**Kick-off: battery vacuum lifter for glass panes, 400 kg**

Glaziers and hire firms want a lifter that hangs from a crane, takes a pane off the rack and sets it in a facade, with nobody carrying the weight. We expect to sell 80 a year through lifting-gear dealers.

What it must do:

- Carry panes up to 400 kg from a hook whose section measures up to 50 mm.
- Tilt from upright to flat (90 degrees) within 45 s and turn endlessly, a quarter turn within 12 s, both under power. The pane may be gripped 100 mm off its centre and must stay put if power fails.
- Grip panes from 1,000 x 800 mm. For large panes the grip must spread over at least 1,000 x 750 mm.
- Hang an upright pane within 2 degrees of plumb.
- Meet EN 13155 for building sites. We need two independent vacuum circuits and a grip for twice the rated load at the lowest permitted vacuum. Either circuit alone must hold the pane until it is set down. Load-bearing parts take twice the load without lasting bend. Light and sound warn of low vacuum, even with the main supply dead.
- Run on 24 V at 720 W rated, for 20 lifts on one charge.
- Weigh no more than 150 kg and measure no more than 700 mm from glass to front with the pane upright, to work behind scaffolding.
- Live outdoors, in dust and showers.

One person steers by radio handset and steadies the load by hand. Handset and charger are loose accessories.

Works cost should stay under 6,500 euros, and tooling under 5,000.

Our shop does welding, machining, sheet metal, tube work, painting and assembly. Regular suppliers cover castings, forgings, gears, heat treatment, plating, springs, rubber and plastic moulding, printing, electronics and drives.

# The design

## What 400 kg asks for

The pane weighs 3.92 kN. With 20 mm glass its centre lies about 185 mm behind the tilt axis.

- **Upright:** the pads hold by friction. The tilt carries 3.92 kN x 0.185 m = 726 N m, or about 760 N m with the turning parts.
- **Gripped 100 mm off centre:** the rotation carries 392 N m.
- **Flat:** everything hangs from the pads and the spindle's nut.

For twice the load at -0.6 bar and a friction of 0.5, usual on dry glass, the sealed area must be 2 x 3,924 / (0.5 x 60,000) = 0.262 m2. That is four circles of 289 mm for an upright pane. Some 27 degrees into the tilt the weight also pulls the glass off the pads, and the need peaks at sqrt(1 + 0.5²) = 1.12 times as much. Gripped 100 mm off centre, the worst placed of four pads, 350 mm from the middle, then needs a grip of 2 x 3.92 x (1/4 + 100/1,400) x 1.12 = 2.82 kN. That takes a circle of 346 mm, so the pads measure 350. The same pad can also bear more than its share of the pull-off, which raises the need to about 355 mm. At 290 mm they would hold only 1.3 times the load there.

## Four choices that set the layout

| Question | Chosen | Rejected | Why it loses |
|---|---|---|---|
| Grip | four pads | two of about 490 mm | one circuit out leaves a single pad, far off the pane's centre |
| Tilt | screw jack on a lever | worm gearbox on the hinge | a box for 760 N m weighs some 35 kg; jack, cradle and brackets weigh about 8 kg |
| Rotation | small gearbox and 6:1 gear pair | large gearbox on the axis | it must swing between fork plates 124 mm apart, and even the small one is 144 mm wide |
| Pump and batteries | on the hanging frame | on the turning arms | the drives' current would need slip rings |

Tilt and rotation axes cross in one point, so a centred pane adds no load to the tilt once it lies flat.

## Pads that fit small and large panes

Each pad has a 350 mm aluminium plate under a one-piece EPDM face, 370 mm over the lip. The glass bears on low ribs, and airways lead the vacuum out to the lip.

Four arms stand 32.8 degrees off the horizontal. With pads 350 mm from the centre they cover 958 x 749 mm; at 509 mm, 1,226 x 921 mm. A third hole lies at 396 mm. The inner holes set the pads 379 mm apart, which leaves the lips room to spread; at 329 mm from the centre they would overlap.

The arms are 45 x 45 x 3 mm tube. If one circuit fails under a flat pane held off centre, a pad in the outermost hole pulls 2.35 kN. At the centre disc's edge that gives 2,350 x 399 / 6,240 = 150 MPa, and 300 MPa at twice the load, against 355. Halfway through the tilt a level arm bends across its corners, where the modulus is only 4,720 mm3: 397 MPa at twice the load. A 4 mm wall would bring that to 317.

## Turning endlessly with vacuum through the middle

A 50 mm spindle runs in two opposed 32010 taper roller bearings. Over the 58 mm between their outer faces, the rear one sees 4.2 kN x 207 / 58 = 15 kN. Two drillings carry the circuits from a rotary union to opposite pairs of pads. Each circuit has its own two O-rings, with a vent between the circuits.

The reduction is 3 x 100 x 6 = 1,800. The motor's 0.8 N m at 42% efficiency gives 600 N m for the 392 needed. The gearbox then delivers 100 N m and bears 120. The gearbox adapter slides against two setting screws to set the backlash.

## Tilting on a short lever

The jack pulls on a 180 mm lever between the uprights. Its pivots lie 130 mm in front of the hinge and 310 mm above it, so the arm of force is 127 mm at both ends of travel and larger between. The screw needs 760 / 0.127 = 6.0 kN. At 6.7 mm/s and 20% efficiency the 250 W motor gives 7.5 kN, and the jack bears 10.

The uprights are worst loaded beside the jack: 4.2 kN x 310 mm / 2 / 14,500 mm3 = 45 MPa in 60 x 60 x 4 mm tube.

The Tr20x4 screw's lead angle is 4 degrees, below the friction angle of 5.7 degrees at a friction of 0.1. It holds without a brake, as does the 100:1 worm. Sensors end the tilt; steel stops back them up.

## Hanging close to the glass

The head tube passes through the lifting lug, so the lug doesn't rely on its weld to carry the load. A shackle carries a ring of 72 mm bore for the hook. The lifter's own centre lies about 62 mm in front of the mast's middle. With a pane of 400 kg the common centre lies (400 x 185 - 147 x 62) / 547 = 119 mm behind it, some 680 mm below the shackle's bolt. Hung 80 mm behind the middle, the pane would lean 3 degrees. The lug's five main holes therefore stand 35 mm apart and end at 105 mm, where it leans 1.2.

The ring then reaches 160 mm and the glass lies at 175, leaving 15 mm. Where a pane rises past the hook, a crane block wider than 140 mm needs a sling between it and the ring. A sixth hole sits 84 mm lower, for low headroom, but 125 mm in front of the middle. From it an upright pane of 400 kg would lean by (119 + 125) mm in 596, about 22 degrees, so it can't hang a pane plumb.

Once the pane is tilted flat, its centre lies below the axis. The common centre then moves to at least 147 x 62 / 547 = 17 mm in front of the middle, some 815 mm below the bolt. From the last main hole the pane hangs (105 + 17) mm in 815 off level, over 8 degrees.

## Cabinets as counterweight

Two cabinets flank the mast, and the tilt drive hangs between them. Their weight in front offsets some of the pane's. The left one holds pump, valves, gauges and two 1.35 litre reserves. The right one holds two 12 V, 24 Ah batteries, drivers and control board.

Lines cross between them in a tube that also ties the uprights. Hoses hang in loops to the union. A clip on the gearbox keeps the rotation motor's cable out of the arms' sweep. Nothing electric turns with the pane.

Jack, gearbox, motors, pump, valves, bearings, shackle and radio are bought.

## Processes for eighty a year

| Pieces | Material | Process and what it asks |
|---|---|---|
| Mast, carrier, arm frame | S355, ribs and hose bracket S235 | sawn, laser-cut or turned, then welded; bores finished after welding |
| Cradle, rod eye | S355 | milled from flat bar |
| Pins, spindle | 42CrMo4 | turned; spindle ground and chromed |
| Gear, pinion | 42CrMo4 | hobbed; only the pinion's teeth hardened |
| Bushes | phosphor bronze | turned |
| Cabinets, guards | DC01 | laser-cut, bent or rolled |
| Union, pad plates, mounting plates | 6061-T6 | turned or laser-cut |
| Pad faces | EPDM | moulded; the plate's rim holds them |
| Display case, duct bushes | PA12 | sintered from powder, no tool |

The tooling limit leaves room for one mould, and the pad face gets it. The cost aim also decides for one motor type on both axes, limit sensors instead of encoders, and a large gear without hardened teeth.

## Assembly and service

The rotor goes into the carrier first, then union and rotation drive. The carrier is pinned into the mast's forks. Cradle and jack follow, and the screw is turned into its eye and cross-pinned. Cabinets arrive equipped. Pads, batteries, covers and shackle come last. In service, four screws free a cabinet cover, one nut and a push-in hose a pad, and a keeper plate each hinge pin.

## Against the brief

| Target | Verdict |
|---|---|
| 400 kg, steel at twice the load | uprights met by calculation, 90 MPa against 355; arms missed, 397 MPa; the jack would see 2 x 6.0 = 12.0 kN, above its 10 kN rating: missed; rotation gearbox missed, 2 x 392 / 6 = 131 N m against 120; jack and other load-bearing parts are to be tested under proof load |
| Grip for twice the load | flat: met, 5.9 centred and 3.6 when 100 mm off. Upright on dry glass: met, 2.9 centred, 2.3 when 100 mm off. Off centre and tilted some 30 degrees: missed, 1 / sqrt(1/2.3² + 1/3.6²) = 1.9, so the pads must grow. Wet glass grips less: to be measured |
| EN 13155, two circuits | circuits met: each has its own reserve, valve and two pads, behind one shared pump; the standard is missed while jack, gearbox, arms and pads fall short, and the grip on wet glass is still to be measured |
| One circuit holds | flat: 2.9 centred, off centre to be tested. Upright or tilted on dry glass: not shown, 2.89 kN a pad against 3.92 x (1/2 + 100/700) x 1.12 = 2.82 when 100 mm off leaves 2% on an assumed friction. Dry and wet glass: to be measured |
| Tilt in 45 s | time met, 255 mm / 6.7 mm/s = 38 s for 90 degrees against the mast; level missed from the last main hook hole, by over 8 degrees at 400 kg; stroke, stops and flat sensor must let the tilt go that much further |
| Endless turning, quarter turn in 12 s | met, no end stop, 9 s |
| 100 mm off centre, drives | met, 600 N m for 392 |
| Stays put without power | drives met by lead angles, 4 and 3 degrees against 5.7; vibration to be tested, and how long the reserves keep the pads above -0.6 bar with the pump dead |
| Smallest pane, widest grip | met, 958 x 749 and 1,226 x 921 mm |
| Plumb within 2 degrees | met by calculation from the main holes, about 1.2 degrees at 400 kg; a lighter pane that falls midway between two holes leans 1.7 at most. Missed from the low hole, about 22 degrees at 400 kg; it must move back or be left out |
| Hook section | met, 72 mm bore less the shackle's 16 leaves 56 mm |
| Low-vacuum warning | alarm at -0.6 bar with a 9 V backup; to be tested |
| 24 V, 720 W | not shown, 2 x 250 / 0.8 + 80 = 705 W, which leaves 15 W for the controls, at an assumed efficiency; to be measured, and the drives kept from running together if it is exceeded; starts briefly exceed it |
| 20 lifts a charge | about 12 of 24 Ah by estimate; to be tested |
| 150 kg | about 147 kg as drawn, with hoses and cables; not shown with the stronger parts, and any excess must be saved elsewhere |
| 700 mm deep | met, 614 mm over the handlebar's mounts |
| Dust and showers | to be tested; the covers' seams have no gasket, and must get one if they leak |
| Cost and tooling | not costed, which must be done before release; choices above serve them |

The gear's soft flanks may last only some 1,300 hours at full torque, an estimate still to be tested.

## A wet pane can slip, and jack, gearbox and arms are too weak

On dry glass one circuit has almost nothing to spare for an upright or tilted pane gripped 100 mm off centre. Wet glass grips less, so friction must be measured on both before release, and the pads' size and number settled by it, at 355 mm or more for four.

The jack must give way to one rated for at least 12.0 kN. Its housing, screw and ratio have to be chosen, the cradle and brackets fitted to them, and the tilt's time worked out again. The rotation gearbox must bear at least 131 N m. Only 3 kg are left for the extra weight, and the arms' 4 mm walls take about 2.2 of them.

The model that follows still has the 10 kN jack, the 120 N m gearbox, the 3 mm arms and the 350 mm pads. It must not be released with them, nor before the trial on wet glass: a wet pane could fall, and should this jack give way, the pane would swing down flat.

design.py (build123d, millimetres) builds the pieces and their assembly, and ends with product, the parts list, where each made piece names the folder of its shop programs. Its other words: bodies: what moves as one, the first standing still; joins: how the copies of a body hold; joints: a tree, each at 0 in the pose drawn; holds_by: the pair that keeps a setting, or hand, or load; stops: copies that meet at the end of a range; loops: pins that close a linkage; couples: gears, screws, belts and cables; cables: drawn only; order: each copy with the way it comes from, and how far; show: about six seconds of the product at work; stands: false if it is held, hung or bolted down; mounted: what a wall, door or bench holds; slack: loose by nature, but captive; carries: the load of its use; yearly: how many are made in a year; spec: the ratings, loads, sizes and flows of such a product; drives: what moves each axis; tools: tool points with their payload; unit: two parts of one bought reducer or screw. Part 1 of 4:

FILE: design.py
"""Battery vacuum glass lifter for 400 kg: four pads, two vacuum circuits, powered tilt and endless rotation.

Sizes count from the point where the tilt and rotation axes cross: the gauges face -y, the pads +y.
"""
from math import acos, cos, degrees, hypot, pi, radians, sin, sqrt, tan

from build123d import *


ROTOR_TURN = 3
T_SKIN, T3, T5, T6, T8, T10, T13, T19, T25 = 1.52, 3.04, 4.76, 6.35, 7.94, 9.53, 12.7, 19.05, 25.4  # stock sheet and plate
RUN, PRESS = 0.1, 0.05  # taken off a running shaft (pressing its bush in takes up half); added to a pressed one
TIGHT, LIP_GRIP = 0.016, 0.5  # interference at a rolling bearing's seat; how far a shaft stretches a seal's lip
G18, G14 = 9.73, 13.16  # ISO 228 G1/8 and G1/4
PITCH = {3: 0.5, 4: 0.7, 5: 0.8, 6: 1, 8: 1.25, 10: 1.5, 14: 2, 16: 2, G18: 0.907, G14: 1.337, 19: 2.54, 20: 1.5, 22: 1, 32: 1.5, 50: 1.5}
CLEAR = {3: 3.4, 4: 4.5, 5: 5.5, 6: 6.6, 8: 9, 10: 11, 16: 17}
CLINCH_HOLE = {3: 4.2, 4: 5.4, 5: 6.4}
STANDOFF_HOLE = {3: 4.2, 5: 7.1}
SIDES = (-1, 1)

# Mast
TUBE, TUBE_WALL, TUBE_R = 60, 4, 8
UPRIGHT_X, UPRIGHT_FOOT, UPRIGHT_TOP = 100, 38, 697
MAST_IN, MAST_OUT = UPRIGHT_X - TUBE / 2, UPRIGHT_X + TUBE / 2
CAP, VENT = 56, 6
HEAD_Z, WEB_FOOT, WEB_Y, WEB_SNIPE = 656, 566, 22, 14
LUG_HOLE, LUG_Z, LUG_RIM, LUG_PLAY = 20, 724, 26, 1
# Hook positions. From the last, ring and glass stay 15 apart, and an upright pane of 400 kg leans 1.2 degrees away from the hook.
LUG_Y = (-35, 0, 35, 70, 105)
LUG_LOW = (-125, 640)  # suspension point for low headroom, far enough out for the ring to stand clear of the lug
FORK_R, FORK_FRONT, FORK_TOP, FORK_TOP_W = 30, -38, 165, 44
FORK_STOP_Z, FORK_STOP_GAP = (44, 62), 1  # a nose on each fork stops the carrier 1 degree past upright
DUCT_L, DUCT_D, DUCT_H, DUCT_WALL, DUCT_R, DUCT_Z = 160, 30, 40, 2, 4, 147
DUCT_Y, TIE_HOLE, TIE_AT = -(TUBE + DUCT_D) / 2, 6, (70, -9)
BOSS_D, BOSS_H, BOSS_SPIGOT, BOSS_IN = 22, 4, 14, 8
BOSS_Z = (290, 345, 535, 590)
SEAT_W, SEAT_H = 52, 168

# Shackle, 3.25 t bow type with a 3/4 inch bolt, and its ring
SHACKLE_BAR, SHACKLE_BOLT, SHACKLE_JAW, SHACKLE_EYE, SHACKLE_BOW, SHACKLE_INSIDE = 16, 19, 27, 40, 43, 64
SHACKLE_OUT = SHACKLE_JAW / 2 + SHACKLE_BAR
SHACKLE_Z = LUG_Z + (LUG_HOLE - SHACKLE_BOLT) / 2
CROWN_Z = SHACKLE_Z + SHACKLE_BOLT / 2 + SHACKLE_INSIDE
RING_BAR, RING_BORE = 19, 72

# Tilt hinge
HINGE_D, HINGE_BUSH_D, HINGE_FLANGE_D, BUSH_FLANGE = 20, 24, 32, 1.8
EAR_R, EAR_GAP, EAR_HEEL = 28, 2.5, -45
PIN_IN, PIN_OUT, PIN_GROOVE_D, PIN_GROOVE_W = 2, 10, 15, 6
KEEPER_TURN, KEEPER_W, KEEPER_L = 30, 18, 32
KEEPER_HOLES = [(18, -8), (18, 8)]
SENSOR_W, SENSOR_L, SENSOR_T, SENSOR_GAP = 30, 66, 16, 3
SENSOR_HOLES = [(-10, -26), (10, -26)]
STRIKER_X, STRIKER_Z, STRIKER_Y, STRIKER_HEAD = -149, -20, -2.5, 5.3  # sets where the tilt ends flat
TARGET_X, TARGET_Z, TARGET_Y, TARGET_HEAD = 146, 52, 23.5, 4  # sets where it ends upright

# Tilt drive
CRANK, TRUNNION_Y, TRUNNION_Z, JACK_ANGLE = 180, -130, 310, 45
JACK_REACH, STROKE = hypot(TRUNNION_Y, TRUNNION_Z - CRANK), CRANK * sqrt(2)
PIVOT_D, PIVOT_BUSH_D, PIVOT_FLANGE_D = 16, 20, 27
BRACKET_W, BRACKET_WAIST, BRACKET_X, BRACKET_R, BRACKET_ROOT = 56, 18, 76.5, 34, 96
BRACKET_HOLES = [(x, z) for x in (-15, 15) for z in (-66, 66)]
SEAT_Y = -TUBE / 2 - T13
CRADLE_L, CRADLE_W, CRADLE_R, CRADLE_BORE = 148, 84, 16, 45
TRUNNION_SEAT, TRUNNION_IN, TRUNNION_OUT = 17, 24, 19
JACK_LEFT, JACK_RIGHT, JACK_H, JACK_CENTRES, JACK_FLANGE, JACK_BOSS = -65, 40, 70, 30, 62, 44
JACK_FOOT, JACK_RATIO = T25 / 2, 30
JACK_MID = JACK_FOOT + JACK_H / 2
JACK_HOLES = [(x, y) for x in (-55, 30) for y in (-31, 31)]
SCREW_D, SCREW_ROOT, SCREW_LEAD, SCREW_TIP = 20, 15.5, 4, 368  # Tr20x4
RUNOUT_D, RUNOUT_L = 23, 8  # the collar on its end meets the jack 2 degrees past flat
EYE_R, EYE_W, EYE_L, EYE_THREAD, EYE_DEPTH, EYE_PIN_AT, EYE_PIN_D = 19, 30, 48, 14, 22, 37, 5
# The screw is turned in until its cross hole shows in the eye's wider one, pinned, and locked by the jam nut.
EYE_PIN_HOLE, JAM_NUT_H, STUD_END = 6.5, 7, EYE_L + 12
LEVER_X, LEVER_R, LEVER_FRONT = 15, 21, -16
LEVER_OUT = LEVER_X + T10
CLIP_GROOVE_D, CLIP_GROOVE_W, EYE_PIN_HEAD_D, EYE_PIN_HEAD, EYE_PIN_TAIL = 12, 1.5, 22, 4, 6  # for a DIN 6799 clip
EYE_PIN_GRIP = 2 * LEVER_OUT + 0.7

# Carrier
PLATE_Y = 33
PLATE_BACK = PLATE_Y + T10
PLATE_TOP, PLATE_WING, WING_FOOT, PLATE_HALF, PLATE_KNEE, PLATE_CORNER = 66, 160, -52, 107, -243, 35
RIB_Y, RIB_W, RIB_LEG, SETTER_AT, SETTER_GAP = 27, 30, 50, 31, 10
HUB_D, HUB_SPIGOT, HUB_FRONT, HUB_BACK = 96, 92, -22, 45
BEARING_BORE, BEARING_D, BEARING_W, CUP_W = 50, 80, 20, 15.5  # taper rollers 32010 X
SEAT_FRONT, SEAT_BACK, SEALING_T, SLIP = HUB_FRONT + BEARING_W, 16, 0.5, 0.012
CIRCLIP_T, CIRCLIP_GROOVE_D, CIRCLIP_GROOVE_W = 2.5, 83.5, 2.65  # a spiral ring in a DIN 472 80 x 2.5 groove, behind each cup
CIRCLIP_BORE, CIRCLIP_WIRE, CIRCLIP_STEP = 73.5, 1.2, 12  # a 32010 X wants a shoulder of 72 to 74
CIRCLIP_Y = (SEAT_FRONT + CIRCLIP_GROOVE_W / 2, SEAT_BACK - CIRCLIP_GROOVE_W / 2)
GUARD_R, GUARD_BORE, GUARD_W, GUARD_GAP, PINION_HOLE = 163, 112, 26, 14, 64
GUARD_HOLES = [(s * x, z) for s in SIDES for x, z in ((100, 48), (70, -90))]
HOOD_W, HOOD_H, HOOD_FOOT, HOOD_BELOW, HOOD_WALL, HOOD_RELIEF = 96, 27, 18, 40, 20, 4
HOOD_HOLES = [(s * (HOOD_W / 2 + 10), -10) for s in SIDES]
STAY_W, STAY_FROM, STAY_TO, STAY_SLOT, STAY_BOLT_Y, STAY_TURN = 22, -4, -62, 7, -51, -45
HOLDER_Y, HOLDER_Z, HOLDER_H, HOLDER_L = -10, -52, 28, 42  # bracket for the blue hose
P_CLIP_AT, P_CLIP_W, P_CLIP_R, P_CLIP_DROP, P_CLIP_T = (138, -58), 13, 8.5, 19, 1.6
CABLE_CLIP_W, CABLE_CLIP_R = 18, 7  # on the gearbox's face: it keeps the rotation motor's cable out of the arms' sweep

# Spindle and rotary union
PAD_FACE, ARM_Y = 180, 74
DISC_Y = ARM_Y - T6
NOSE_D, NOSE_END, THREAD_END, PILOT_D, FLANGE_D, FLANGE_T = 45, -90.3, -37.5, 58, 110, 12
RELIEF_D, RELIEF_W, RELIEF_Y = 47.6, 3.15, -21.5
RUNOUT_GROOVE_D, RUNOUT_GROOVE_Y = 49.4, SEAT_BACK - RELIEF_W  # parts the front cone's sliding seat from the rear cone's tight one
SPINDLE_SHOULDER = SEAT_BACK + BEARING_W + SEALING_T
FLANGE_PCD, FLANGE_SCREWS, DOWEL_D, DOWEL_TURN = 86, 6, 10, 30
DRILLING_D, DRILLING_R, CROSS_D, PORT_DEPTH = 11.8, 12.5, 5, 11
DRILLING_TURN = (225, 45)  # circuits A (pale hoses) and B (blue hoses)
UNION_D, UNION_BORE, UNION_FRONT, UNION_BACK = 70, 45.5, -90, -38
UNION_MID, VENT_D, PORT_TURN = (UNION_FRONT + UNION_BACK) / 2, 2, (135, 45)
PORT_Y, BAND_Y = ([UNION_MID - s * reach for s in SIDES] for reach in (11, 23))
ORING_Y = [y - s * 7.5 for y in PORT_Y for s in SIDES]
ORING_CORD, ORING_GROOVE_D, ORING_GROOVE_W = 2.5, 49.4, 3.15
BAND_T, BAND_W, BAND_GROOVE_W = 1.55, 2.5, 2.65  # ISO 10766 guide rings
CHANNEL_D, CHANNEL_W, CHANNEL_RAMP = 42.5, 6, 2.5
UNION_CAP_D, UNION_CAP_T, UNION_CAP_SINK = 58, 5, 13.44

# Rotation drive
MODULE, GEAR_TEETH, PINION_TEETH, BACKLASH = 3, 102, 17, 0.15
CENTRES, FINAL_RATIO = MODULE * (GEAR_TEETH + PINION_TEETH) / 2, GEAR_TEETH / PINION_TEETH
PINION_TURN = 270 + 180 / PINION_TEETH - FINAL_RATIO * (ROTOR_TURN - 90)
WORM_RATIO, STAGE_RATIO = 100, 3
GEAR_WINDOWS, GEAR_WINDOW_D, GEAR_WINDOW_PCD = 6, 66, 194
SHIELD_D, SHIELD_PCD = 319, 244
GEARBOX_Y, GEARBOX_FACE, GEARBOX_SHAFT, GEARBOX_SPIGOT, GEARBOX_PCD = -55, 51, 56, 80, 95  # worm gearbox of size 63
WORM_CENTRES, GEARBOX_INPUT, STAGE_DROP, STAGE_END = 63, 95, 40, 185
OUTPUT_D, KEY_W, KEY_H, KEY_L, KEY_DEPTH = 25, 8, 7, 63, 4  # DIN 6885 A
JOURNAL_D, SUPPORT_D, SUPPORT_W, COLLAR_D = 35, 62, 14, 42  # ball bearing 6007
PINION_FROM, PINION_TO, PINION_END = 46, 66, GEARBOX_Y - GEARBOX_SHAFT + 2
ADAPTER_Y, ADAPTER_BORE, SPACER_D, SPACER_RECESS = PLATE_Y - T10, 58, 114, 4
SUPPORT_FLOAT = 0.8  # the gearbox locates the pinion; its bearing slides so far each way
COLLAR_Y = ADAPTER_Y - SUPPORT_FLOAT
ADAPTER_HOLES = [(0, 88), (-86, 18), (86, 18)]
END_WASHER_D, END_WASHER_T = 38, 4
MOTOR_D, MOTOR_L, MOTOR_FLANGE, MOTOR_FLANGE_T, MOTOR_PCD, MOTOR_SPIGOT, MOTOR_SHAFT = 103, 160, 160, 10, 130, 110, 14  # IEC 71 B5
BRUSH_AT, MOTOR_GLAND, RATING_PLATE_Z, RATING_PLATE_W = 136, 66, (48, 108), 38

# Arm frame and pads
ARM, ARM_WALL, ARM_R, ARM_FROM, ARM_TO, ARM_ANGLE = 45, 3, 5, 62, 527, 32.8
ARM_TURNS = (ARM_ANGLE, 180 - ARM_ANGLE, 180 + ARM_ANGLE, -ARM_ANGLE)
PAD_HOLES = [(x, 0) for x in (350, 396, 509)]  # at the inner ones the pads' lips just clear each other
PAD_SETTING = (0, 0, 0, 1)
SLEEVE_D = 25
ARM_DRAINS, DRAIN_D = [(x, 0) for x in (426, 490)], 6
DISC_D, DISC_BORE = 220, 124
PAD_D, PAD_PLATE_D, PAD_RIM_D, SEAL_WALL, SEAL_GRIP = 370, 350, 336, 3, 0.5
TREAD_WEB, TREAD_H, TREAD_W, TREAD_PITCH, TREAD_RIBS, LIP_RISE = 2, 3.5, 8, 25, 6, 5  # the ribbed face on which the glass bears
SAFETY_R, SAFETY_W, AIRWAYS, AIRWAY_W, TREAD_PORT = 166, 12, 6, 4, 14
SEAL_H = TREAD_WEB + TREAD_H + LIP_RISE
PAD_PLATE_Y = PAD_FACE - SEAL_H - T10
PAD_BOSS_D, PAD_BOSS_L = 44, PAD_PLATE_Y - ARM_Y - ARM
STEM_D, STEM_IN, STEM_OUT, STEM_THREAD = 16, 30, 72, 32
PAD_PORT_R, PAD_PORT_TURN, ELBOW_H, ELBOW_L = 100, 40, 15, 22
HANG = round(PAD_HOLES[0][0] * sin(radians(ARM_ANGLE + ROTOR_TURN)) + PAD_D / 2)  # the tilt hinge over the lowest point, a pad's lip

# Side plates, handlebar and cabinets
SIDE_X = MAST_OUT + BOSS_H
CAB_X, CAB_W = SIDE_X + T5, 162.5
CAB_FRONT, CAB_BACK, CAB_FOOT, CAB_TOP = -384, -70, 240, 640
CAB_MID = (CAB_FOOT + CAB_TOP) / 2
CAB_FACE, CAB_BEVEL, CAB_BEVEL_TURN, CAB_LIP, CAB_RELIEF = 135, 24, 30, 17, 4
SLIT_W, TONGUE_W, TONGUE_AT, TONGUE_PLAY = 3, 50, 115, 0.75
COVER_KNEE, COVER_Y, COVER_INSET, COVER_HOLE = -362, (-345, -86), 9.5, 5
COVER_HOLES = [(y, z) for y in COVER_Y for z in (CAB_FOOT + COVER_INSET, CAB_TOP - COVER_INSET)]
SIDE_BACK, WINDOW_FRONT, WINDOW_BACK, WINDOW_H = 22, -337, -102, 214
WALL_HOLES = [*[(y, CAB_TOP - 22) for y in (-354, -270, -126)], *[(y, CAB_FOOT + 22) for y in (-354, -316, -104)]]  # the lower ones lie clear of the batteries
HANDLE_Y, HANDLE_Z, HANDLE_D, HANDLE_WALL, HANDLE_NOSE = -422, 259, 22, 2.5, 12
HANDLE_SEAT, PLUG_IN, PLUG_COLLAR, PLUG_STUD = 18, 15, 3, 15
GAUGE_X, GAUGE_Z, GAUGE_HOLE, GAUGE_PCD, GAUGE_TAIL, DIAL_SWEEP = -203, (518, 418), 64, 75, 38, 270  # 63 mm gauges with front flange
LAMP_Z, PANEL_HOLE, LARGE_HOLE = 422, 22.5, 32.5  # IEC 60947 panel hole; clearance for M32
DISPLAY_X, DISPLAY_Z, DISPLAY_W, DISPLAY_H, DISPLAY_D, DISPLAY_R, DISPLAY_WALL = 206, 515, 82, 120, 15, 8, 2.5
GASKET_T, GASKET_RIM, DISPLAY_WAY = 3, 5.5, 30
DISPLAY_HOLES = [(x, y) for x in (-33, 33) for y in (-52, 52)]
LENS_X, LENS_Y, LENS_W, LENS_H, LENS_T = -19, 1.5, 28, 65, 2
DISPLAY_WINDOWS = [(25.5, 13), (8, 13), (-15, 28)]  # middle and height
DISPLAY_KEYS, KEY_CAP = [(-19, 40), (-19, -37), (10, 37)], 8
KEY_HOLE, KEY_SKIN, KEY_NECK = KEY_CAP + 0.8, 0.4, 4
PCB_T, PCB_R, PCB_HOLE, PANEL_PCB, PANEL_PCB_Z = 1.6, 2, 3.2, (72, 92), 3.5
PANEL_PCB_HOLES = [(x, y) for x in (-31, 31) for y in (-39, 39)]
BLOCK_X, BLOCK_Y, BLOCK_L, BLOCK_W, BLOCK_H, GLAND_PITCH = 192, {-1: -300, 1: -352}, 90, 48, 14, 29
BLOCK_HOLES = [(-14.5, 17), (14.5, -17)]
ENTRY_X, ENTRY_Y, GLAND_WAY = 168, -96, 25

# Inside the cabinets, as (y, z) on the mounting plates
RACK_LIFT, RACK_FRONT, RACK_BACK, RACK_TOP, RACK_FOOT = 8, -368, -82, 608, {-1: 270, 1: 422}
RACK_X = CAB_X + RACK_LIFT + T6
RACK_HOLES = {-1: [(-358, 280), (-358, 598), (-92, 509), (-92, 392), (-160, 280)], 1: [(-358, 432), (-358, 598), (-92, 432), (-92, 598)]}
TANK_D, TANK_WALL, TANK_FRONT, TANK_BACK, TANK_Z, TANK_LIFT = 101.6, 2, -290, -110, (564, 454), 56
TANK_END_R, TANK_FOOT_L, TANK_FOOT_W, TANK_HOLE_AT, TANK_HOLE_PITCH = 54, 26, 84, 17, 60
SOCKET_D, SOCKET_H, SOCKET_SPIGOT, SOCKET_IN, SOCKET_PITCH = 22, 8, 18, 4, 30
PUMP_AT, MOUNT_H, PUMP_HOLES = (-162, 322), 15, [(-55, -42), (55, -42), (-20, 42)]
PUMP_INLETS, PUMP_LEADS = [(72, 53, 92), (72, 67, 92)], [(-62, -6, 78), (-62, 6, 78)]
VALVE_AT, VALVE_HOLES, VALVE_PORTS, VALVE_H = [(-300, 380), (-300, 346)], [(-22, 10), (17, -10)], (-34, 28, 43), 26
FILTER_AT, FILTER_HOLES, FILTER_ELBOW, FILTER_AXIS = {-1: (-330, 312), 1: (-322, 462)}, [(-9, 9), (9, 9)], 30, 17
ALARM_AT, ALARM_HOLES, ALARM_PORTS, ALARM_H = [(-350, 555), (-350, 465)], [(0, -24), (0, 24)], (-10, 10), 18
STRIP_AT, BUS_AT, STRIP_HOLES = (-264, 298), (-223, 466), [(0, -21), (0, 21)]
PCB_AT, MAIN_PCB, PCB_LIFT, PIN_PITCH = (-282, 550), (130, 90), 12, 2.5
OWN_PITCH = {"supply": 3.96, "backup": 2}  # JST VH and PH
PCB_HOLES = [(x, y) for x in (-60, 0, 60) for y in (-40, 40)]
PCB_SOCKETS = {"backup": (-48, -37), "lamp": (-36, -37), "supply": (-16, -37), "pump": (10, -37), "drives": (21, -37), "flat": (34, -37), "upright": (48, -37),
               "display": (-40, 37), "radio": (-16, 37), "stop": (11, 37), "tilt": (26, 37), "rotation": (42, 37), "vacuum": (57, 0), "alarm": (-54, 16)}
DRIVER_AT, DRIVER_HOLES = [(-184, 550), (-126, 550)], [(0, -39), (0, 39)]
RELAY_AT, RELAY_HOLE = [(-154, 460), (-118, 460)], (0, 24)
FUSE_AT, BACKUP_AT, HOLDER_HOLES = (-186, 466), (-264, 466), [(0, -31), (0, 31)]
BATTERY_W, BATTERY_L, BATTERY_H, BATTERY_X, BATTERY_Y, POLE_X, POLE_Y = 77, 181, 170, 221, -210, 26, 78
FLOOR_Z = CAB_FOOT + T_SKIN
STRAP_X, STRAP_W, STRAP_T, STRAP_HALF, STRAP_FOOT, STRAP_HOLE = BATTERY_X + POLE_X, 40, 2, 92, 22, 104
CUSHION_T, CUSHION_L, CUSHION_W, CLAMP_X, CLAMP_T = 5, 120, 60, 230, 2.28
CLAMP_Z = BATTERY_H + 0.7 * CUSHION_T
STRAP_H = CLAMP_Z + CLAMP_T
RADIO_X, RADIO_Z, RADIO_HOLES, AERIAL_HOLE = 245, 585, (-34, 34), 10
INLET_AT, INLET_FUSE_AT = (232, 502), (272, 462)  # (x, z) on the back wall
STOP_AT, ISOLATOR_AT, SOUNDER_AT, STOP_TRAVEL = (-270, 525), (-200, 525), (-140, 525), 4  # (y, z) on the right cover, outside the sweep of arms and pane

RIGHT, LEFT, REAR, FRONT, UP, DOWN = (1, 0, 0), (-1, 0, 0), (0, 1, 0), (0, -1, 0), (0, 0, 1), (0, 0, -1)
CUT = Mode.SUBTRACT


# ---------------------------------------------------------------- features

def polar(r, turn):
    return r * cos(radians(turn)), r * sin(radians(turn))


def circle_of(pcd, count, start=0):
    return [polar(pcd / 2, start + 360 * k / count) for k in range(count)]


def shifted(points, by, turn=0):
    return [tuple(Vector(by) + Vector(p).rotate(Axis.Z, turn))[:2] for p in points]


def outline(corners, plane=Plane.XY):
    """A sketch through corners (x, y), or (x, y, radius) where one is rounded."""
    if sum(a[0] * b[1] - b[0] * a[1] for a, b in zip(corners, [*corners[1:], corners[0]])) < 0:
        corners = corners[::-1]
    with BuildSketch(plane) as sketch:
        Polygon(*[c[:2] for c in corners], align=None)
        for x, y, radius in (c for c in corners if len(c) == 3):
            fillet(sketch.vertices().sort_by_distance((x, y, 0))[0], radius)
    return sketch.sketch


def symmetric(half):
    return [*half, *[(-c[0], *c[1:]) for c in reversed(half) if c[0]]]


def rounded(w, h, r, centre=(0, 0), plane=Plane.XY):
    with BuildSketch(plane) as sketch:
        with Locations(centre):
            RectangleRounded(w, h, r)
    return sketch.sketch


def eye(centre, r, root):
    """A round end, joined by its tangents to the first and last corner of root, which run anticlockwise about it."""
    def tangent(corner, way):
        spoke = Vector(corner) - Vector(centre)
        return Vector(centre) + spoke.normalized().rotate(Axis.Z, way * degrees(acos(r / spoke.length))) * r
    start, end = tangent(root[-1], 1), tangent(root[0], -1)
    with BuildSketch() as sketch:
        with BuildLine():
            Polyline(end, *root, start)
            TangentArc(start, end, tangent=start - Vector(root[-1]))
        make_face()
    return sketch.sketch


def folded(path, t, plane, r=None):
    """The section of bent sheet: one face follows path, the metal lies to its left, and the inside radius is r (t if not given)."""
    r, points = t if r is None else r, [Vector(p) for p in path]
    ways = [(b - a).normalized() for a, b in zip(points, points[1:])]
    near, far = [], []
    for p, a, b in zip(points, [ways[0], *ways], [*ways, ways[-1]]):
        q, turn = p + (a + b).rotate(Axis.Z, 90) * (t / (1 + a.dot(b))), a.cross(b).Z
        radii = ((), ()) if abs(turn) < 1e-9 or not r else ((r + t,), (r,)) if turn > 0 else ((r,), (r + t,))
        near.append((p.X, p.Y, *radii[0]))
        far.append((q.X, q.Y, *radii[1]))
    return outline(near + far[::-1], plane)


def spin(profile, mode=Mode.ADD, plane=Plane.XY):
    """Revolves (r, z) corners about the normal of plane."""
    section = Plane(plane.origin, x_dir=plane.x_dir, z_dir=-plane.y_dir)
    revolve(outline(profile, section), Axis(plane.origin, plane.z_dir), mode=mode)


def rod(d, start, way, length, mode=Mode.ADD):
    with BuildSketch(Plane(start, z_dir=way)) as sketch:
        Circle(d / 2)
    extrude(sketch.sketch, length, mode=mode)


def block(xs, ys, zs, r=0, mode=Mode.ADD):
    corners = [(xs[i], ys[j], r)[:3 if r else 2] for i, j in ((0, 0), (1, 0), (1, 1), (0, 1))]
    extrude(outline(corners, Plane.XY.offset(min(zs))), abs(zs[1] - zs[0]), mode=mode)


def holes(points, d, z0, z1, plane=Plane.XY, mode=CUT):
    with BuildSketch(plane.offset(z0)) as sketch:
        with Locations(*points):
            Circle(d / 2)
    extrude(sketch.sketch, z1 - z0, mode=mode)


def disc(d, z0, z1, mode=Mode.ADD):
    holes([(0, 0)], d, z0, z1, mode=mode)


def hexagon(flats, z0, z1, mode=Mode.ADD, plane=Plane.XY):
    with BuildSketch(plane.offset(z0)) as sketch:
        RegularPolygon(flats / 2, 6, major_radius=False)
    extrude(sketch.sketch, z1 - z0, mode=mode)


def box_tube(w, h, wall, r, x0, x1):
    extrude(rounded(w, h, r, plane=Plane.YZ.offset(x0)), x1 - x0)
    extrude(rounded(w - 2 * wall, h - 2 * wall, r - wall, plane=Plane.YZ.offset(x0)), x1 - x0, mode=CUT)


def involute(teeth, z):
    """A spur gear's section at height z: 20 degrees, a tooth on +x."""
    pitch = MODULE * teeth / 2
    base, tip, root = pitch * cos(radians(20)), pitch + MODULE, pitch - 1.25 * MODULE
    roll = lambda r: tan(acos(base / r)) - acos(base / r)
    half = lambda r: degrees((pi * MODULE / 2 - BACKLASH) / (2 * pitch) + roll(pitch) - roll(max(r, base)))
    low = max(base, root)
    radii = [low + (tip - low) * f for f in (0, 0.08, 0.25, 0.5, 0.75, 1)]
    with BuildLine() as tooth:
        for s in SIDES:
            Spline(*[polar(r, s * half(r)) for r in radii])
            if low > root:
                Line(polar(root, s * half(low)), polar(low, s * half(low)))
        ThreePointArc(polar(tip, -half(tip)), (tip, 0), polar(tip, half(tip)))
        ThreePointArc(polar(root, half(low)), polar(root, 180 / teeth), polar(root, 360 / teeth - half(low)))
    return Face(Wire([Pos(0, 0, z) * place * edge for place in PolarLocations(0, teeth).locations for edge in tooth.edges()]))


# ---------------------------------------------------------------- mast

def make_upright():
    with BuildPart() as part:
        box_tube(TUBE, TUBE, TUBE_WALL, TUBE_R, 0, UPRIGHT_TOP - UPRIGHT_FOOT)
        holes([(z - UPRIGHT_FOOT, 0) for z in BOSS_Z], BOSS_SPIGOT, 0, TUBE)
    return part.part


def make_head_tube():
    with BuildPart() as part:
        box_tube(TUBE, TUBE, TUBE_WALL, TUBE_R, -MAST_IN, MAST_IN)
        holes([(s * MAST_IN / 2, 0) for s in SIDES], VENT, -TUBE, 0)  # vent and drain
    return part.part


def make_mast_cap():
    with BuildPart() as part:
        extrude(rounded(CAP, CAP, TUBE_R - (TUBE - CAP) / 2), T3)
    return part.part


def make_lifting_lug():
    """The head tube passes through it, so the load doesn't hang on the weld."""
    front, back, top, (low_y, low_z), r = LUG_Y[0] - LUG_RIM, LUG_Y[-1] + LUG_RIM, LUG_Z + LUG_RIM, LUG_LOW, LUG_RIM - 2
    with BuildPart() as part:
        extrude(outline([(back, top, r), (front, top, r), (front, low_z + LUG_RIM, 10), (low_y - LUG_RIM, low_z + LUG_RIM, r),
                         (low_y - LUG_RIM, low_z - LUG_RIM, r), (-TUBE * 0.75, WEB_FOOT, r), (TUBE * 0.75, WEB_FOOT, 12), (back, LUG_Z - LUG_RIM, r)]), T13)
        extrude(rounded(TUBE + LUG_PLAY, TUBE + LUG_PLAY, TUBE_R, (0, HEAD_Z + LUG_PLAY / 2)), T13, mode=CUT)
        holes([*[(y, LUG_Z) for y in LUG_Y], LUG_LOW], LUG_HOLE, 0, T13)
    return part.part


def make_head_web():
    high = HEAD_Z - TUBE / 2 - WEB_FOOT
    with BuildPart() as part:
        extrude(outline([(T13 / 2, 0), (MAST_IN, 0), (MAST_IN, high - WEB_SNIPE), (MAST_IN - WEB_SNIPE, high), (T13 / 2, high)]), T6 / 2, both=True)
    return part.part


FLAT_SENSOR = (STRIKER_Z, STRIKER_HEAD - STRIKER_Y + SENSOR_GAP)  # looks down at the striker when the pane is flat
UPRIGHT_SENSOR = (TARGET_Y - TARGET_HEAD - SENSOR_GAP, TARGET_Z)  # looks back at the target screw


def fork_blank():
    top, nose = FORK_TOP_W / 2, [(PLATE_Y - FORK_STOP_GAP, z) for z in FORK_STOP_Z]
    extrude(eye((0, 0), FORK_R, [*nose, (top, FORK_TOP - 70), (top, FORK_TOP), (-top, FORK_TOP), (-top, DUCT_Z - DUCT_H / 2), (FORK_FRONT, FORK_TOP - 70),
                                 (FORK_FRONT, FORK_R - 5)]), T8, dir=UP)
    disc(HINGE_D, 0, T8, CUT)


def make_inner_fork():
    with BuildPart() as part:
        fork_blank()
    return part.part


def make_outer_fork():
    with BuildPart() as part:
        fork_blank()
        holes(shifted(KEEPER_HOLES, (0, 0), KEEPER_TURN), 5, 0, T8)
        holes(shifted(SENSOR_HOLES, FLAT_SENSOR, 180) + shifted(SENSOR_HOLES, UPRIGHT_SENSOR, -90), 4, 0, T8)
    return part.part


def make_crosspiece():
    """Ties the uprights and carries the lines from one cabinet to the other."""
    with BuildPart() as part:
        box_tube(DUCT_H, DUCT_D, DUCT_WALL, DUCT_R, -DUCT_L / 2, DUCT_L / 2)
        holes([(s * TIE_AT[0], TIE_AT[1]) for s in SIDES], TIE_HOLE, 0, DUCT_D)
    return part.part


def make_duct_bush():
    # keeps hoses and cables off the crosspiece's sawn edge
    w, h = DUCT_H - 2 * DUCT_WALL, DUCT_D - 2 * DUCT_WALL
    with BuildPart() as part:
        extrude(rounded(DUCT_H - 1, DUCT_D - 1, DUCT_R), 2)
        extrude(rounded(w - 0.5, h - 0.5, 2.5), -5)
        extrude(rounded(w - 3, h - 3, 1.5), 5, both=True, mode=CUT)
        fillet(part.faces().sort_by(Axis.Z)[-1].inner_wires()[0].edges(), 1.2)
    return part.part


def make_bracket_seat():
    with BuildPart() as part:
        extrude(rounded(SEAT_W, SEAT_H, 4), T13)
        holes(BRACKET_HOLES, 10, 0, T13)
    return part.part


def make_mast_boss():
    with BuildPart() as part:
        disc(BOSS_D, 0, BOSS_H)
        disc(BOSS_SPIGOT - 0.2, -BOSS_IN, 0)
        disc(8, -BOSS_IN, BOSS_H, CUT)
    return part.part


def make_shackle_bow():
    leg, bow, bar = (SHACKLE_JAW + SHACKLE_BAR) / 2, (SHACKLE_BOW + SHACKLE_BAR) / 2, SHACKLE_BAR / 2
    middle, neck = CROWN_Z - SHACKLE_Z - SHACKLE_BOW / 2, 14
    turn = degrees(acos((leg + neck) / (bow + neck)))
    waist = middle - (bow + neck) * sin(radians(turn))
    with BuildPart() as part:
        with BuildLine(Plane.XZ) as path:
            line = Line((leg, SHACKLE_EYE / 4), (leg, waist))
            line = JernArc((leg, waist), (0, 1), neck, -turn)
            for radius, angle in ((bow, 180 + 2 * turn), (neck, -turn)):
                line = JernArc(line @ 1, line % 1, radius, angle)
            Line((-leg, waist), (-leg, SHACKLE_EYE / 4))
        with BuildSketch(Plane((leg, 0, SHACKLE_EYE / 4))):
            Circle(bar - 0.1)
        sweep(path=path.wire())
        for s in SIDES:
            spin([(0, -bar), (SHACKLE_EYE / 2, -bar, 5), (SHACKLE_EYE / 2, bar, 5), (0, bar)], plane=Plane.YZ.offset(s * leg))
        rod(SHACKLE_BOLT + 0.4, (-SHACKLE_OUT, 0, 0), RIGHT, 2 * SHACKLE_OUT, CUT)
    return part.part


def make_shackle_bolt():
    with BuildPart() as part:
        spin([(0, -60), (8, -60), (SHACKLE_BOLT / 2, -58.5), (SHACKLE_BOLT / 2, SHACKLE_OUT + 1), (0, SHACKLE_OUT + 1)])
        hex_head(28, SHACKLE_OUT + 0.3, SHACKLE_OUT + 12)
        rod(4, (-10, 0, -SHACKLE_OUT - 21), RIGHT, 20, CUT)
    return part.part


def make_split_pin():
    with BuildPart() as part:
        disc(4, -10.5, 10.5)
        extrude(outline(symmetric([(1.4, -9.6), (8, -15), (7, -16.2), (0, -11)]), Plane.XZ), 1.4, both=True)  # legs, spread after fitting
        with Locations(Pos(0, 0, 14.8) * Rot(90, 0, 0)):
            Torus(4, 1.2)
    return part.part


def make_lifting_ring():
    with BuildPart() as part:
        Torus((RING_BORE + RING_BAR) / 2, RING_BAR / 2)
    return part.part


# ---------------------------------------------------------------- tilt hinge and drive

HINGE_PIN_L = TUBE + 2 * T8 + PIN_IN


def make_hinge_pin():
    r, groove = (HINGE_D - RUN) / 2, PIN_GROOVE_D / 2
    with BuildPart() as part:
        spin([(0, -HINGE_PIN_L), (r - 1, -HINGE_PIN_L), (r, 2 - HINGE_PIN_L), (r, 0), (groove, 0), (groove, PIN_GROOVE_W), (r, PIN_GROOVE_W),
              (r, PIN_OUT - 1), (r - 1, PIN_OUT), (0, PIN_OUT)])
    return part.part


def make_keeper():
    with BuildPart() as part:
        extrude(rounded(KEEPER_W, KEEPER_L, 4, ((PIN_GROOVE_D + KEEPER_W) / 2 + 0.2, 0)), T5)
        holes(KEEPER_HOLES, CLEAR[5], 0, T5)
    return part.part


BUSH_L = T10 - 0.5


def flanged_bush(bore, seat, flange):
    r = (seat + PRESS) / 2
    with BuildPart() as part:
        spin([(bore / 2 + 0.3, BUSH_L), (r - 0.4, BUSH_L), (r, BUSH_L - 1), (r, 0), (flange / 2, 0), (flange / 2, -BUSH_FLANGE),
              (bore / 2 + 0.3, -BUSH_FLANGE), (bore / 2, 0.3 - BUSH_FLANGE), (bore / 2, BUSH_L - 0.3)])
    return part.part


def make_hinge_bush():
    return flanged_bush(HINGE_D, HINGE_BUSH_D, HINGE_FLANGE_D)


def make_pivot_bush():
    return flanged_bush(PIVOT_D, PIVOT_BUSH_D, PIVOT_FLANGE_D)


def make_limit_sensor():
    with BuildPart() as part:
        block((-SENSOR_W / 2, SENSOR_W / 2), (-SENSOR_L, 0), (0, SENSOR_T), 3)
        rod(9, (0, -SENSOR_L, SENSOR_T / 2), FRONT, 7)
        holes(SENSOR_HOLES, CLEAR[4], 0, SENSOR_T)
        holes(SENSOR_HOLES, 8, SENSOR_T - 2, SENSOR_T)
    return part.part


def make_bracket_foot():
    w, h, root = BRACKET_W / 2, SEAT_H / 2, BRACKET_ROOT / 2
    with BuildPart() as part:
        extrude(outline([(-w, -h, 4), (w, -h, 4), (w, -root - 6, 20), (w - BRACKET_WAIST, -root / 2, 30), (w - BRACKET_WAIST, root / 2, 30),
                         (w, root + 6, 20), (w, h, 4), (-w, h, 4)]), T8)
        holes(BRACKET_HOLES, CLEAR[10], 0, T8)
    return part.part


def make_bracket_ear():
    reach = SEAT_Y - T8 - TRUNNION_Y
    with BuildPart() as part:
        extrude(eye((0, 0), BRACKET_R, [(reach, -BRACKET_ROOT / 2), (reach, BRACKET_ROOT / 2)]), T10, dir=UP)
        disc(PIVOT_BUSH_D, 0, T10, CUT)
    return part.part


def make_cradle():
    with BuildPart() as part:
        extrude(rounded(CRADLE_L, CRADLE_W, CRADLE_R), T25 / 2, both=True)
        disc(CRADLE_BORE, -T25, T25, CUT)
        holes(JACK_HOLES, 8, -T25, T25)
        for s in SIDES:
            rod(TRUNNION_SEAT, (s * CRADLE_L / 2, 0, 0), (-s, 0, 0), TRUNNION_IN + 3, CUT)
    return part.part


def make_trunnion_pin():
    tight, free = (TRUNNION_SEAT + PRESS) / 2, (PIVOT_D - RUN) / 2
    with BuildPart() as part:
        spin([(0, -TRUNNION_IN), (tight - 0.6, -TRUNNION_IN), (tight, 1.5 - TRUNNION_IN), (tight, -1), (free, 0), (free, TRUNNION_OUT - 1),
              (free - 1, TRUNNION_OUT), (0, TRUNNION_OUT)])
    return part.part


def rod_eye_outline():
    return eye((0, 0), EYE_R, [(EYE_L, -EYE_W / 2), (EYE_L, EYE_W / 2)])


def make_rod_eye():
    with BuildPart() as part:
        extrude(rod_eye_outline(), T25 / 2, both=True)
        disc(PIVOT_BUSH_D, -T25, T25, CUT)
        rod(EYE_THREAD, (EYE_L, 0, 0), LEFT, EYE_DEPTH + 4, CUT)
        rod(EYE_THREAD - PITCH[EYE_THREAD], (EYE_L, 0, 0), LEFT, EYE_DEPTH + 8, CUT)
        holes([(EYE_PIN_AT, 0)], EYE_PIN_HOLE, -T25, T25)
    return part.part


def make_eye_pin():
    r, groove, end = (PIVOT_D - RUN) / 2, CLIP_GROOVE_D / 2, EYE_PIN_GRIP + EYE_PIN_TAIL
    with BuildPart() as part:
        spin([(0, -EYE_PIN_HEAD), (EYE_PIN_HEAD_D / 2, -EYE_PIN_HEAD), (EYE_PIN_HEAD_D / 2, 0), (r, 0), (r, EYE_PIN_GRIP), (groove, EYE_PIN_GRIP),
              (groove, EYE_PIN_GRIP + CLIP_GROOVE_W), (r, EYE_PIN_GRIP + CLIP_GROOVE_W), (r, end - 1), (r - 1, end), (0, end)])
    return part.part


JACK_INPUT = Plane((-JACK_CENTRES, -JACK_FLANGE, JACK_MID), x_dir=RIGHT, z_dir=FRONT)
MOTOR_HOLES = circle_of(MOTOR_PCD, 4, 45)


def motor_seat(plane):
    """The B5 flange of a reducer, with its recess and tapped holes."""
    spin([(0, -MOTOR_FLANGE_T - 2), (MOTOR_FLANGE / 2, -MOTOR_FLANGE_T - 2, 2), (MOTOR_FLANGE / 2, 0), (0, 0)], plane=plane)
    holes([(0, 0)], MOTOR_SPIGOT, -4, 0, plane)
    holes(MOTOR_HOLES, 8, -MOTOR_FLANGE_T - 2, 0, plane)


def motor_socket(top):
    """The keyed bore that takes a motor's shaft."""
    disc(MOTOR_SHAFT, top - 28, top, CUT)
    block((0, 9.3), (-2.5, 2.5), (top - 28, top), mode=CUT)


def make_jack_case():
    top = JACK_FOOT + JACK_H
    with BuildPart() as part:
        block((JACK_LEFT, JACK_RIGHT), (-CRADLE_W / 2, CRADLE_W / 2), (JACK_FOOT, top), 3)
        spin([(0, JACK_FOOT - 20), (JACK_BOSS / 2, JACK_FOOT - 20, 1), (JACK_BOSS / 2, top + 18, 2), (0, top + 18)])
        holes([(0, 0)], 62, CRADLE_W / 2 - JACK_FLANGE, -10, JACK_INPUT, Mode.ADD)
        motor_seat(JACK_INPUT)
        hexagon(8, top, top + 7, plane=Plane((-42, 20, 0)))  # grease nipple
        holes(JACK_HOLES, CLEAR[8], JACK_FOOT, top)
        disc(SCREW_D + 0.1, -top, 2 * top, CUT)
        disc(47, JACK_MID - 23, JACK_MID + 23, CUT)
        holes([(0, 0)], 24.1, -40, 0, JACK_INPUT)
        holes([(0, 0)], 30.1, -22.1, -13.9, JACK_INPUT)
        holes([(0, 0)], 16.1, -98.1, 0, JACK_INPUT)
    return part.part


def make_jack_worm():
    with BuildPart() as part:
        spin([(0, -98), (8, -98), (8, -38), (12, -38), (12, -22), (15, -22), (15, -14), (12, -14), (12, -5), (0, -5)])
        motor_socket(-5)
    return part.part


def make_jack_wheel():
    """The bronze worm wheel, which is also the nut."""
    with BuildPart() as part:
        disc(43.6, -11.95, 11.95)
        disc(29.95, -22.5, 22.5)
        disc(SCREW_D + 0.1, -23, 23, CUT)
    return part.part


def make_ring(bore, d, width):
    with BuildPart() as part:
        disc(d, 0, width)
        disc(bore, 0, width, CUT)
    return part.part


def make_jack_screw():
    tip, r, root = JACK_REACH + SCREW_TIP, SCREW_D / 2, SCREW_ROOT / 2
    groove = [(r, 0), (root, 0.6), (root, 1.9), (r, 2.5)]
    turns = [(x, z + step) for z in range(STUD_END + SCREW_LEAD, int(tip) - RUNOUT_L - SCREW_LEAD, SCREW_LEAD) for x, step in groove]
    with BuildPart() as part:
        spin([(0, EYE_L - EYE_DEPTH), (EYE_THREAD / 2 - 1, EYE_L - EYE_DEPTH), (EYE_THREAD / 2, EYE_L - EYE_DEPTH + 1), (EYE_THREAD / 2, STUD_END),
              (r, STUD_END), *turns, (r, tip - RUNOUT_L), (RUNOUT_D / 2, tip - RUNOUT_L), (RUNOUT_D / 2, tip, 2), (0, tip)])
        rod(EYE_PIN_D, (-EYE_THREAD, 0, EYE_PIN_AT), RIGHT, 2 * EYE_THREAD, CUT)
    return part.part


def make_motor_stator():
    r = MOTOR_D / 2
    with BuildPart() as part:
        seam = lambda z: [(r, z - 0.6), (r - 0.8, z), (r, z + 0.6)]
        spin([(0, -3.5), (MOTOR_SPIGOT / 2 - 1, -3.5), (MOTOR_SPIGOT / 2 - 0.02, -2.5), (MOTOR_SPIGOT / 2 - 0.02, 0), (MOTOR_FLANGE / 2, 0),
              (MOTOR_FLANGE / 2, MOTOR_FLANGE_T, 2), (r, MOTOR_FLANGE_T, 4), *seam(36), *seam(BRUSH_AT - 20), (r, MOTOR_L, 2), (19, MOTOR_L), (19, MOTOR_L - 3), (0, MOTOR_L - 3)])
        spin([(0, -4), (8.55, -4), (8.55, 16), (34, 16), (34, MOTOR_L - 16), (6.05, MOTOR_L - 16), (6.05, MOTOR_L), (0, MOTOR_L)], CUT)
        holes(MOTOR_HOLES, CLEAR[8], 0, MOTOR_FLANGE_T)
        with BuildSketch(Plane.XY.offset(RATING_PLATE_Z[0])):
            Circle(r + 0.6)
            Circle(r - 1, mode=CUT)
            Rectangle(MOTOR_D, RATING_PLATE_W, align=(Align.MIN, Align.CENTER), mode=Mode.INTERSECT)
        extrude(amount=RATING_PLATE_Z[1] - RATING_PLATE_Z[0])
        for s in SIDES:
            block((-8, 8), (s * (r - 4), s * (r + 5)), (MOTOR_FLANGE_T + 5, MOTOR_FLANGE_T + 11), mode=CUT)  # drain pockets
            block((-6, 6), (s * (r - 10), s * (r + 5)), (MOTOR_L - 6, MOTOR_L), 3, CUT)
            hexagon(8, MOTOR_L - 6, MOTOR_L - 2, plane=Plane((0, s * (r - 5.5), 0)))  # tie-rod nuts
        hexagon(17, r - 2, r + 5, plane=Plane((0, 0, BRUSH_AT), z_dir=RIGHT))
        rod(14, (r, 0, BRUSH_AT), RIGHT, MOTOR_GLAND - r)
    return part.part


def make_motor_armature():
    with BuildPart() as part:
        spin([(0, -30), (6, -30), (MOTOR_SHAFT / 2, -29), (MOTOR_SHAFT / 2, 0), (8.5, 0), (8.5, 16.1), (12, 16.1), (12, 24), (28, 24, 6), (28, 40), (33.5, 40), (33.5, 105),
              (28, 105), (28, 120, 6), (18, 120), (18, MOTOR_L - 16.1), (6, MOTOR_L - 16.1), (6, MOTOR_L - 5), (0, MOTOR_L - 5)])
        block((0, 9), (-2.5, 2.5), (-27, -6))
    return part.part


def make_brush_cover():
    with BuildPart() as part:
        extrude(rounded(38, 34, 7, plane=Plane.YZ.offset(MOTOR_D / 2 - 8)), 16)
        disc(MOTOR_D + 12, -20, 20, Mode.INTERSECT)
        disc(MOTOR_D, -20, 20, CUT)
        block((MOTOR_D / 2 + 5, MOTOR_D), (-0.75, 0.75), (-20, 20), mode=CUT)
    return part.part


def make_motor_cap():
    with BuildPart() as part:
        spin([(0, 0), (19, 0), (19, 4, 0.8), (0, 4)])
    return part.part


# ---------------------------------------------------------------- carrier

def make_carrier_plate():
    with BuildPart() as part:
        extrude(outline(symmetric([(PLATE_HALF - PLATE_CORNER, PLATE_KNEE - PLATE_CORNER), (PLATE_HALF, PLATE_KNEE, 12), (PLATE_HALF, WING_FOOT),
                                   (PLATE_WING, WING_FOOT, 24), (PLATE_WING, 0, 200), (PLATE_WING - 8, PLATE_TOP, 8)])), T10)
        disc(HUB_SPIGOT + 0.5, 0, T10, CUT)
        holes([(0, -CENTRES)], PINION_HOLE, 0, T10)
        holes(shifted(ADAPTER_HOLES, (0, -CENTRES)), 10, 0, T10)
        holes(GUARD_HOLES + shifted(HOOD_HOLES, (0, -CENTRES)), 5, 0, T10)
        holes([(STRIKER_X, STRIKER_Z)], 8, 0, T10)
        holes([(TARGET_X, TARGET_Z)], 6, 0, T10)
    return part.part


def make_hub():
    """One plain bore takes both cups; a circlip behind each is its shoulder."""
    seat = (BEARING_D - TIGHT) / 2
    with BuildPart() as part:
        spin([(seat + 1, HUB_FRONT), (HUB_D / 2 - 1, HUB_FRONT), (HUB_D / 2, HUB_FRONT + 1), (HUB_D / 2, PLATE_Y), (HUB_SPIGOT / 2, PLATE_Y),
              (HUB_SPIGOT / 2, HUB_BACK - 1), (HUB_SPIGOT / 2 - 1, HUB_BACK), (seat + 1, HUB_BACK), (seat, HUB_BACK - 1), (seat, HUB_FRONT + 1)])
        for y in CIRCLIP_Y:
            disc(CIRCLIP_GROOVE_D, y - CIRCLIP_GROOVE_W / 2, y + CIRCLIP_GROOVE_W / 2, CUT)
    return part.part


def make_circlip():
    """Two turns of flat wire, with a step from one to the other between its ends. It has no lugs, so the bearing's cage runs clear inside it."""
    upper, half = CIRCLIP_T - CIRCLIP_WIRE, CIRCLIP_STEP / 2
    with BuildPart() as part:
        for z in (0, upper):
            disc(CIRCLIP_GROOVE_D, z, z + CIRCLIP_WIRE)
        block((0, CIRCLIP_GROOVE_D), (-half, half), (0, CIRCLIP_T), mode=CUT)
        extrude(outline([(half, 0), (half, CIRCLIP_WIRE), (-half, CIRCLIP_T), (-half, upper)], Plane.YZ), CIRCLIP_GROOVE_D)
        disc(CIRCLIP_GROOVE_D, 0, CIRCLIP_T, Mode.INTERSECT)
        disc(CIRCLIP_BORE, 0, CIRCLIP_T, CUT)
    return part.part


def make_hinge_ear():
    with BuildPart() as part:
        extrude(eye((0, 0), EAR_R, [(PLATE_Y, EAR_HEEL), (PLATE_Y, EAR_R)]), T10, dir=UP)
        disc(HINGE_BUSH_D, 0, T10, CUT)
    return part.part


def make_crank_plate():
    foot = sqrt((HUB_D / 2) ** 2 - LEVER_X ** 2) - CRANK
    with BuildPart() as part:
        extrude(eye((0, 0), LEVER_R, [(LEVER_FRONT, foot), (PLATE_Y, foot), (PLATE_Y, PLATE_TOP + 10 - CRANK)]), T10, dir=UP)
        disc(PIVOT_D, 0, T10, CUT)
    return part.part


SETTER = Plane((PLATE_HALF - SETTER_AT / sqrt(2), PLATE_KNEE - SETTER_AT / sqrt(2), 0), x_dir=UP, z_dir=(1, -1, 0))

def make_rib():
    """Stiffens the carrier plate; the screw in its bent end sets the pinion's backlash."""
    with BuildPart() as part:
        extrude(folded([(PLATE_HALF, WING_FOOT), (PLATE_HALF, PLATE_KNEE), *shifted([polar(RIB_LEG, 225)], (PLATE_HALF, PLATE_KNEE))], T6, Plane.XY, 10), RIB_W / 2, both=True)
        holes([(0, 0)], 8, -1, T6 + 1, SETTER)
    return part.part


def make_union_stay():
    with BuildPart() as part:
        block((STAY_TO, STAY_FROM), (-STAY_W / 2, STAY_W / 2), (0, T5), 4)
        with BuildSketch():
            with Locations((STAY_BOLT_Y, 0)):
                SlotOverall(STAY_SLOT + 4, STAY_SLOT)
        extrude(amount=T5, mode=CUT)
    return part.part


RIB_OUT = PLATE_HALF + T6


def make_hose_bracket():
    with BuildPart() as part:
        extrude(folded([(0, PLATE_Y - HOLDER_Y), (0, 0), (HOLDER_L, 0)], T3, Plane.XZ), HOLDER_H / 2, both=True)
        holes([(P_CLIP_AT[0] - RIB_OUT, HOLDER_Z - P_CLIP_AT[1])], 5, 0, T3)
    return part.part


def make_p_clip(bore, r, width, screw):
    loop = Plane((0, -P_CLIP_DROP, r), z_dir=RIGHT)
    with BuildPart() as part:
        block((-width / 2 + 1, width / 2 - 1), (-P_CLIP_DROP, 7), (0, P_CLIP_T), 2)
        holes([(0, 0)], 2 * r, -width / 2, width / 2, loop, Mode.ADD)
        holes([(0, 0)], bore, -width, width, loop)
        disc(CLEAR[screw], 0, P_CLIP_T, CUT)
    return part.part


def make_guard_face():
    with BuildPart() as part:
        disc(2 * GUARD_R, 0, T_SKIN)
        disc(GUARD_BORE, 0, T_SKIN, CUT)
        holes([(0, -CENTRES)], PINION_HOLE + 4, 0, T_SKIN)
        holes(GUARD_HOLES, CLEAR[5], 0, T_SKIN)
        holes([*shifted(ADAPTER_HOLES[:1], (0, -CENTRES)), (STRIKER_X, STRIKER_Z)], ADAPTER_PLAY, 0, T_SKIN)  # room for the screws' tips
        holes([(TARGET_X, TARGET_Z)], CLEAR[8], 0, T_SKIN)
    return part.part


def make_guard_band():
    with BuildPart() as part:
        revolve(outline([(GUARD_R - T_SKIN, 0), (GUARD_R, 0), (GUARD_R, GUARD_W), (GUARD_R - T_SKIN, GUARD_W)], Plane.XZ), Axis.Z, 360 - 2 * GUARD_GAP)
    return part.part


def make_pinion_hood():
    """Covers the pinion from behind, below and both sides."""
    half, foot = HOOD_W / 2, HOOD_H - T_SKIN
    with BuildPart() as part:
        extrude(folded(symmetric([(-half - HOOD_FOOT, foot), (-half, foot), (-half, 0)]), T_SKIN, Plane.XZ.offset(-HOOD_WALL)), HOOD_WALL + HOOD_BELOW - HOOD_RELIEF)
        extrude(folded([(-HOOD_BELOW, foot), (-HOOD_BELOW, 0), (0, 0)], T_SKIN, Plane.YZ), half - HOOD_RELIEF, both=True)
        holes([(0, CENTRES)], 2 * GUARD_R + 2, 0, T_SKIN)
        holes(HOOD_HOLES, CLEAR[5], foot, HOOD_H)
    return part.part


def make_bearing_cup():
    with BuildPart() as part:
        spin([(35, 0), (BEARING_D / 2, 0, 1), (BEARING_D / 2, CUP_W), (38.5, CUP_W)])
    return part.part


def make_bearing_cone():
    with BuildPart() as part:
        spin([(BEARING_BORE / 2, 0), (29, 0), (35.2, 1), (38.47, CUP_W), (31, BEARING_W - 2), (31, BEARING_W), (BEARING_BORE / 2, BEARING_W, 1)])
    return part.part


def make_lip_seal(shaft, d, width):
    with BuildPart() as part:
        spin([(shaft / 2 - LIP_GRIP, 1), (shaft / 2 + 2.5, 1), (shaft / 2 + 2.5, width - 2), (d / 2 - 2, width - 2), (d / 2 - 2, 0), (d / 2, 0), (d / 2, width, 0.5),
              (shaft / 2 + 0.6, width), (shaft / 2 - LIP_GRIP, 3)])
    return part.part


def make_sealing_ring():
    """Turns with the cone, and its rim runs just off the cup's face."""
    bore, rim, deep = BEARING_BORE / 2, BEARING_D / 2 - 0.5, BEARING_W - CUP_W - 0.2
    with BuildPart() as part:
        spin([(bore, 0), (rim - SEALING_T, 0, 0.5), (rim - SEALING_T, -deep), (rim, -deep), (rim, SEALING_T, 0.5 + SEALING_T), (bore, SEALING_T)])
    return part.part


def make_spindle_nut():
    with BuildPart() as part:
        spin([(BEARING_BORE / 2, 0), (31, 0), (35, 2), (35, 10), (31, 10), (31, 14, 1.5), (BEARING_BORE / 2, 14)])
        with PolarLocations(35, 4):
            Box(5, 6, 30, mode=CUT)
    return part.part


DRILLINGS = [polar(DRILLING_R, turn) for turn in DRILLING_TURN]
FLANGE_HOLES, DOWEL_AT = circle_of(FLANGE_PCD, FLANGE_SCREWS), polar(FLANGE_PCD / 2, DOWEL_TURN)
SPINDLE_BACK, NOSE_RUN = ARM_Y + FLANGE_T, NOSE_D - 0.08


def channel(y):
    """A ring channel in the spindle's nose: its ramps keep the O-rings off the cross hole's edge."""
    nose, half = NOSE_RUN / 2, CHANNEL_W / 2
    return [(nose, y - half - CHANNEL_RAMP), (CHANNEL_D / 2, y - half), (CHANNEL_D / 2, y + half), (nose, y + half + CHANNEL_RAMP)]


def make_spindle():
    """Its flange lies behind the arm frame's front disc; two drillings take the vacuum from the union to the pads."""
    nose, thread, pilot = NOSE_RUN / 2, BEARING_BORE / 2, (PILOT_D - 0.04) / 2
    sliding, tight = (BEARING_BORE - SLIP) / 2, (BEARING_BORE + TIGHT) / 2
    with BuildPart() as part:
        spin([(0, NOSE_END), (nose - 1, NOSE_END), (nose, NOSE_END + 2), *channel(PORT_Y[1]), *channel(PORT_Y[0]), (nose, THREAD_END),
              (thread - 1, THREAD_END), (thread, THREAD_END + 1), (thread, RELIEF_Y), (RELIEF_D / 2, RELIEF_Y), (RELIEF_D / 2, RELIEF_Y + RELIEF_W),
              (sliding, RELIEF_Y + RELIEF_W), (sliding, RUNOUT_GROOVE_Y), (RUNOUT_GROOVE_D / 2, RUNOUT_GROOVE_Y), (RUNOUT_GROOVE_D / 2, SEAT_BACK),
              (tight, SEAT_BACK), (tight, SPINDLE_SHOULDER), (pilot - 0.6, SPINDLE_SHOULDER), (pilot, SPINDLE_SHOULDER + 1.5), (pilot, ARM_Y), (FLANGE_D / 2, ARM_Y),
              (FLANGE_D / 2, SPINDLE_BACK - 1), (FLANGE_D / 2 - 1, SPINDLE_BACK), (0, SPINDLE_BACK)])
        holes(FLANGE_HOLES, CLEAR[10], ARM_Y, SPINDLE_BACK)
        holes([DOWEL_AT], DOWEL_D, ARM_Y, SPINDLE_BACK)
        holes(DRILLINGS, DRILLING_D, NOSE_END, SPINDLE_BACK)
        holes(DRILLINGS, G14, NOSE_END, NOSE_END + PORT_DEPTH)
        holes(DRILLINGS, G14, SPINDLE_BACK - PORT_DEPTH, SPINDLE_BACK)
        for spot, y in zip(DRILLINGS, PORT_Y):
            rod(CROSS_D, (*spot, y), (*spot, 0), NOSE_D, CUT)
        disc(6, NOSE_END, NOSE_END + 14, CUT)
        disc(5, NOSE_END, NOSE_END + 17, CUT)
    return part.part
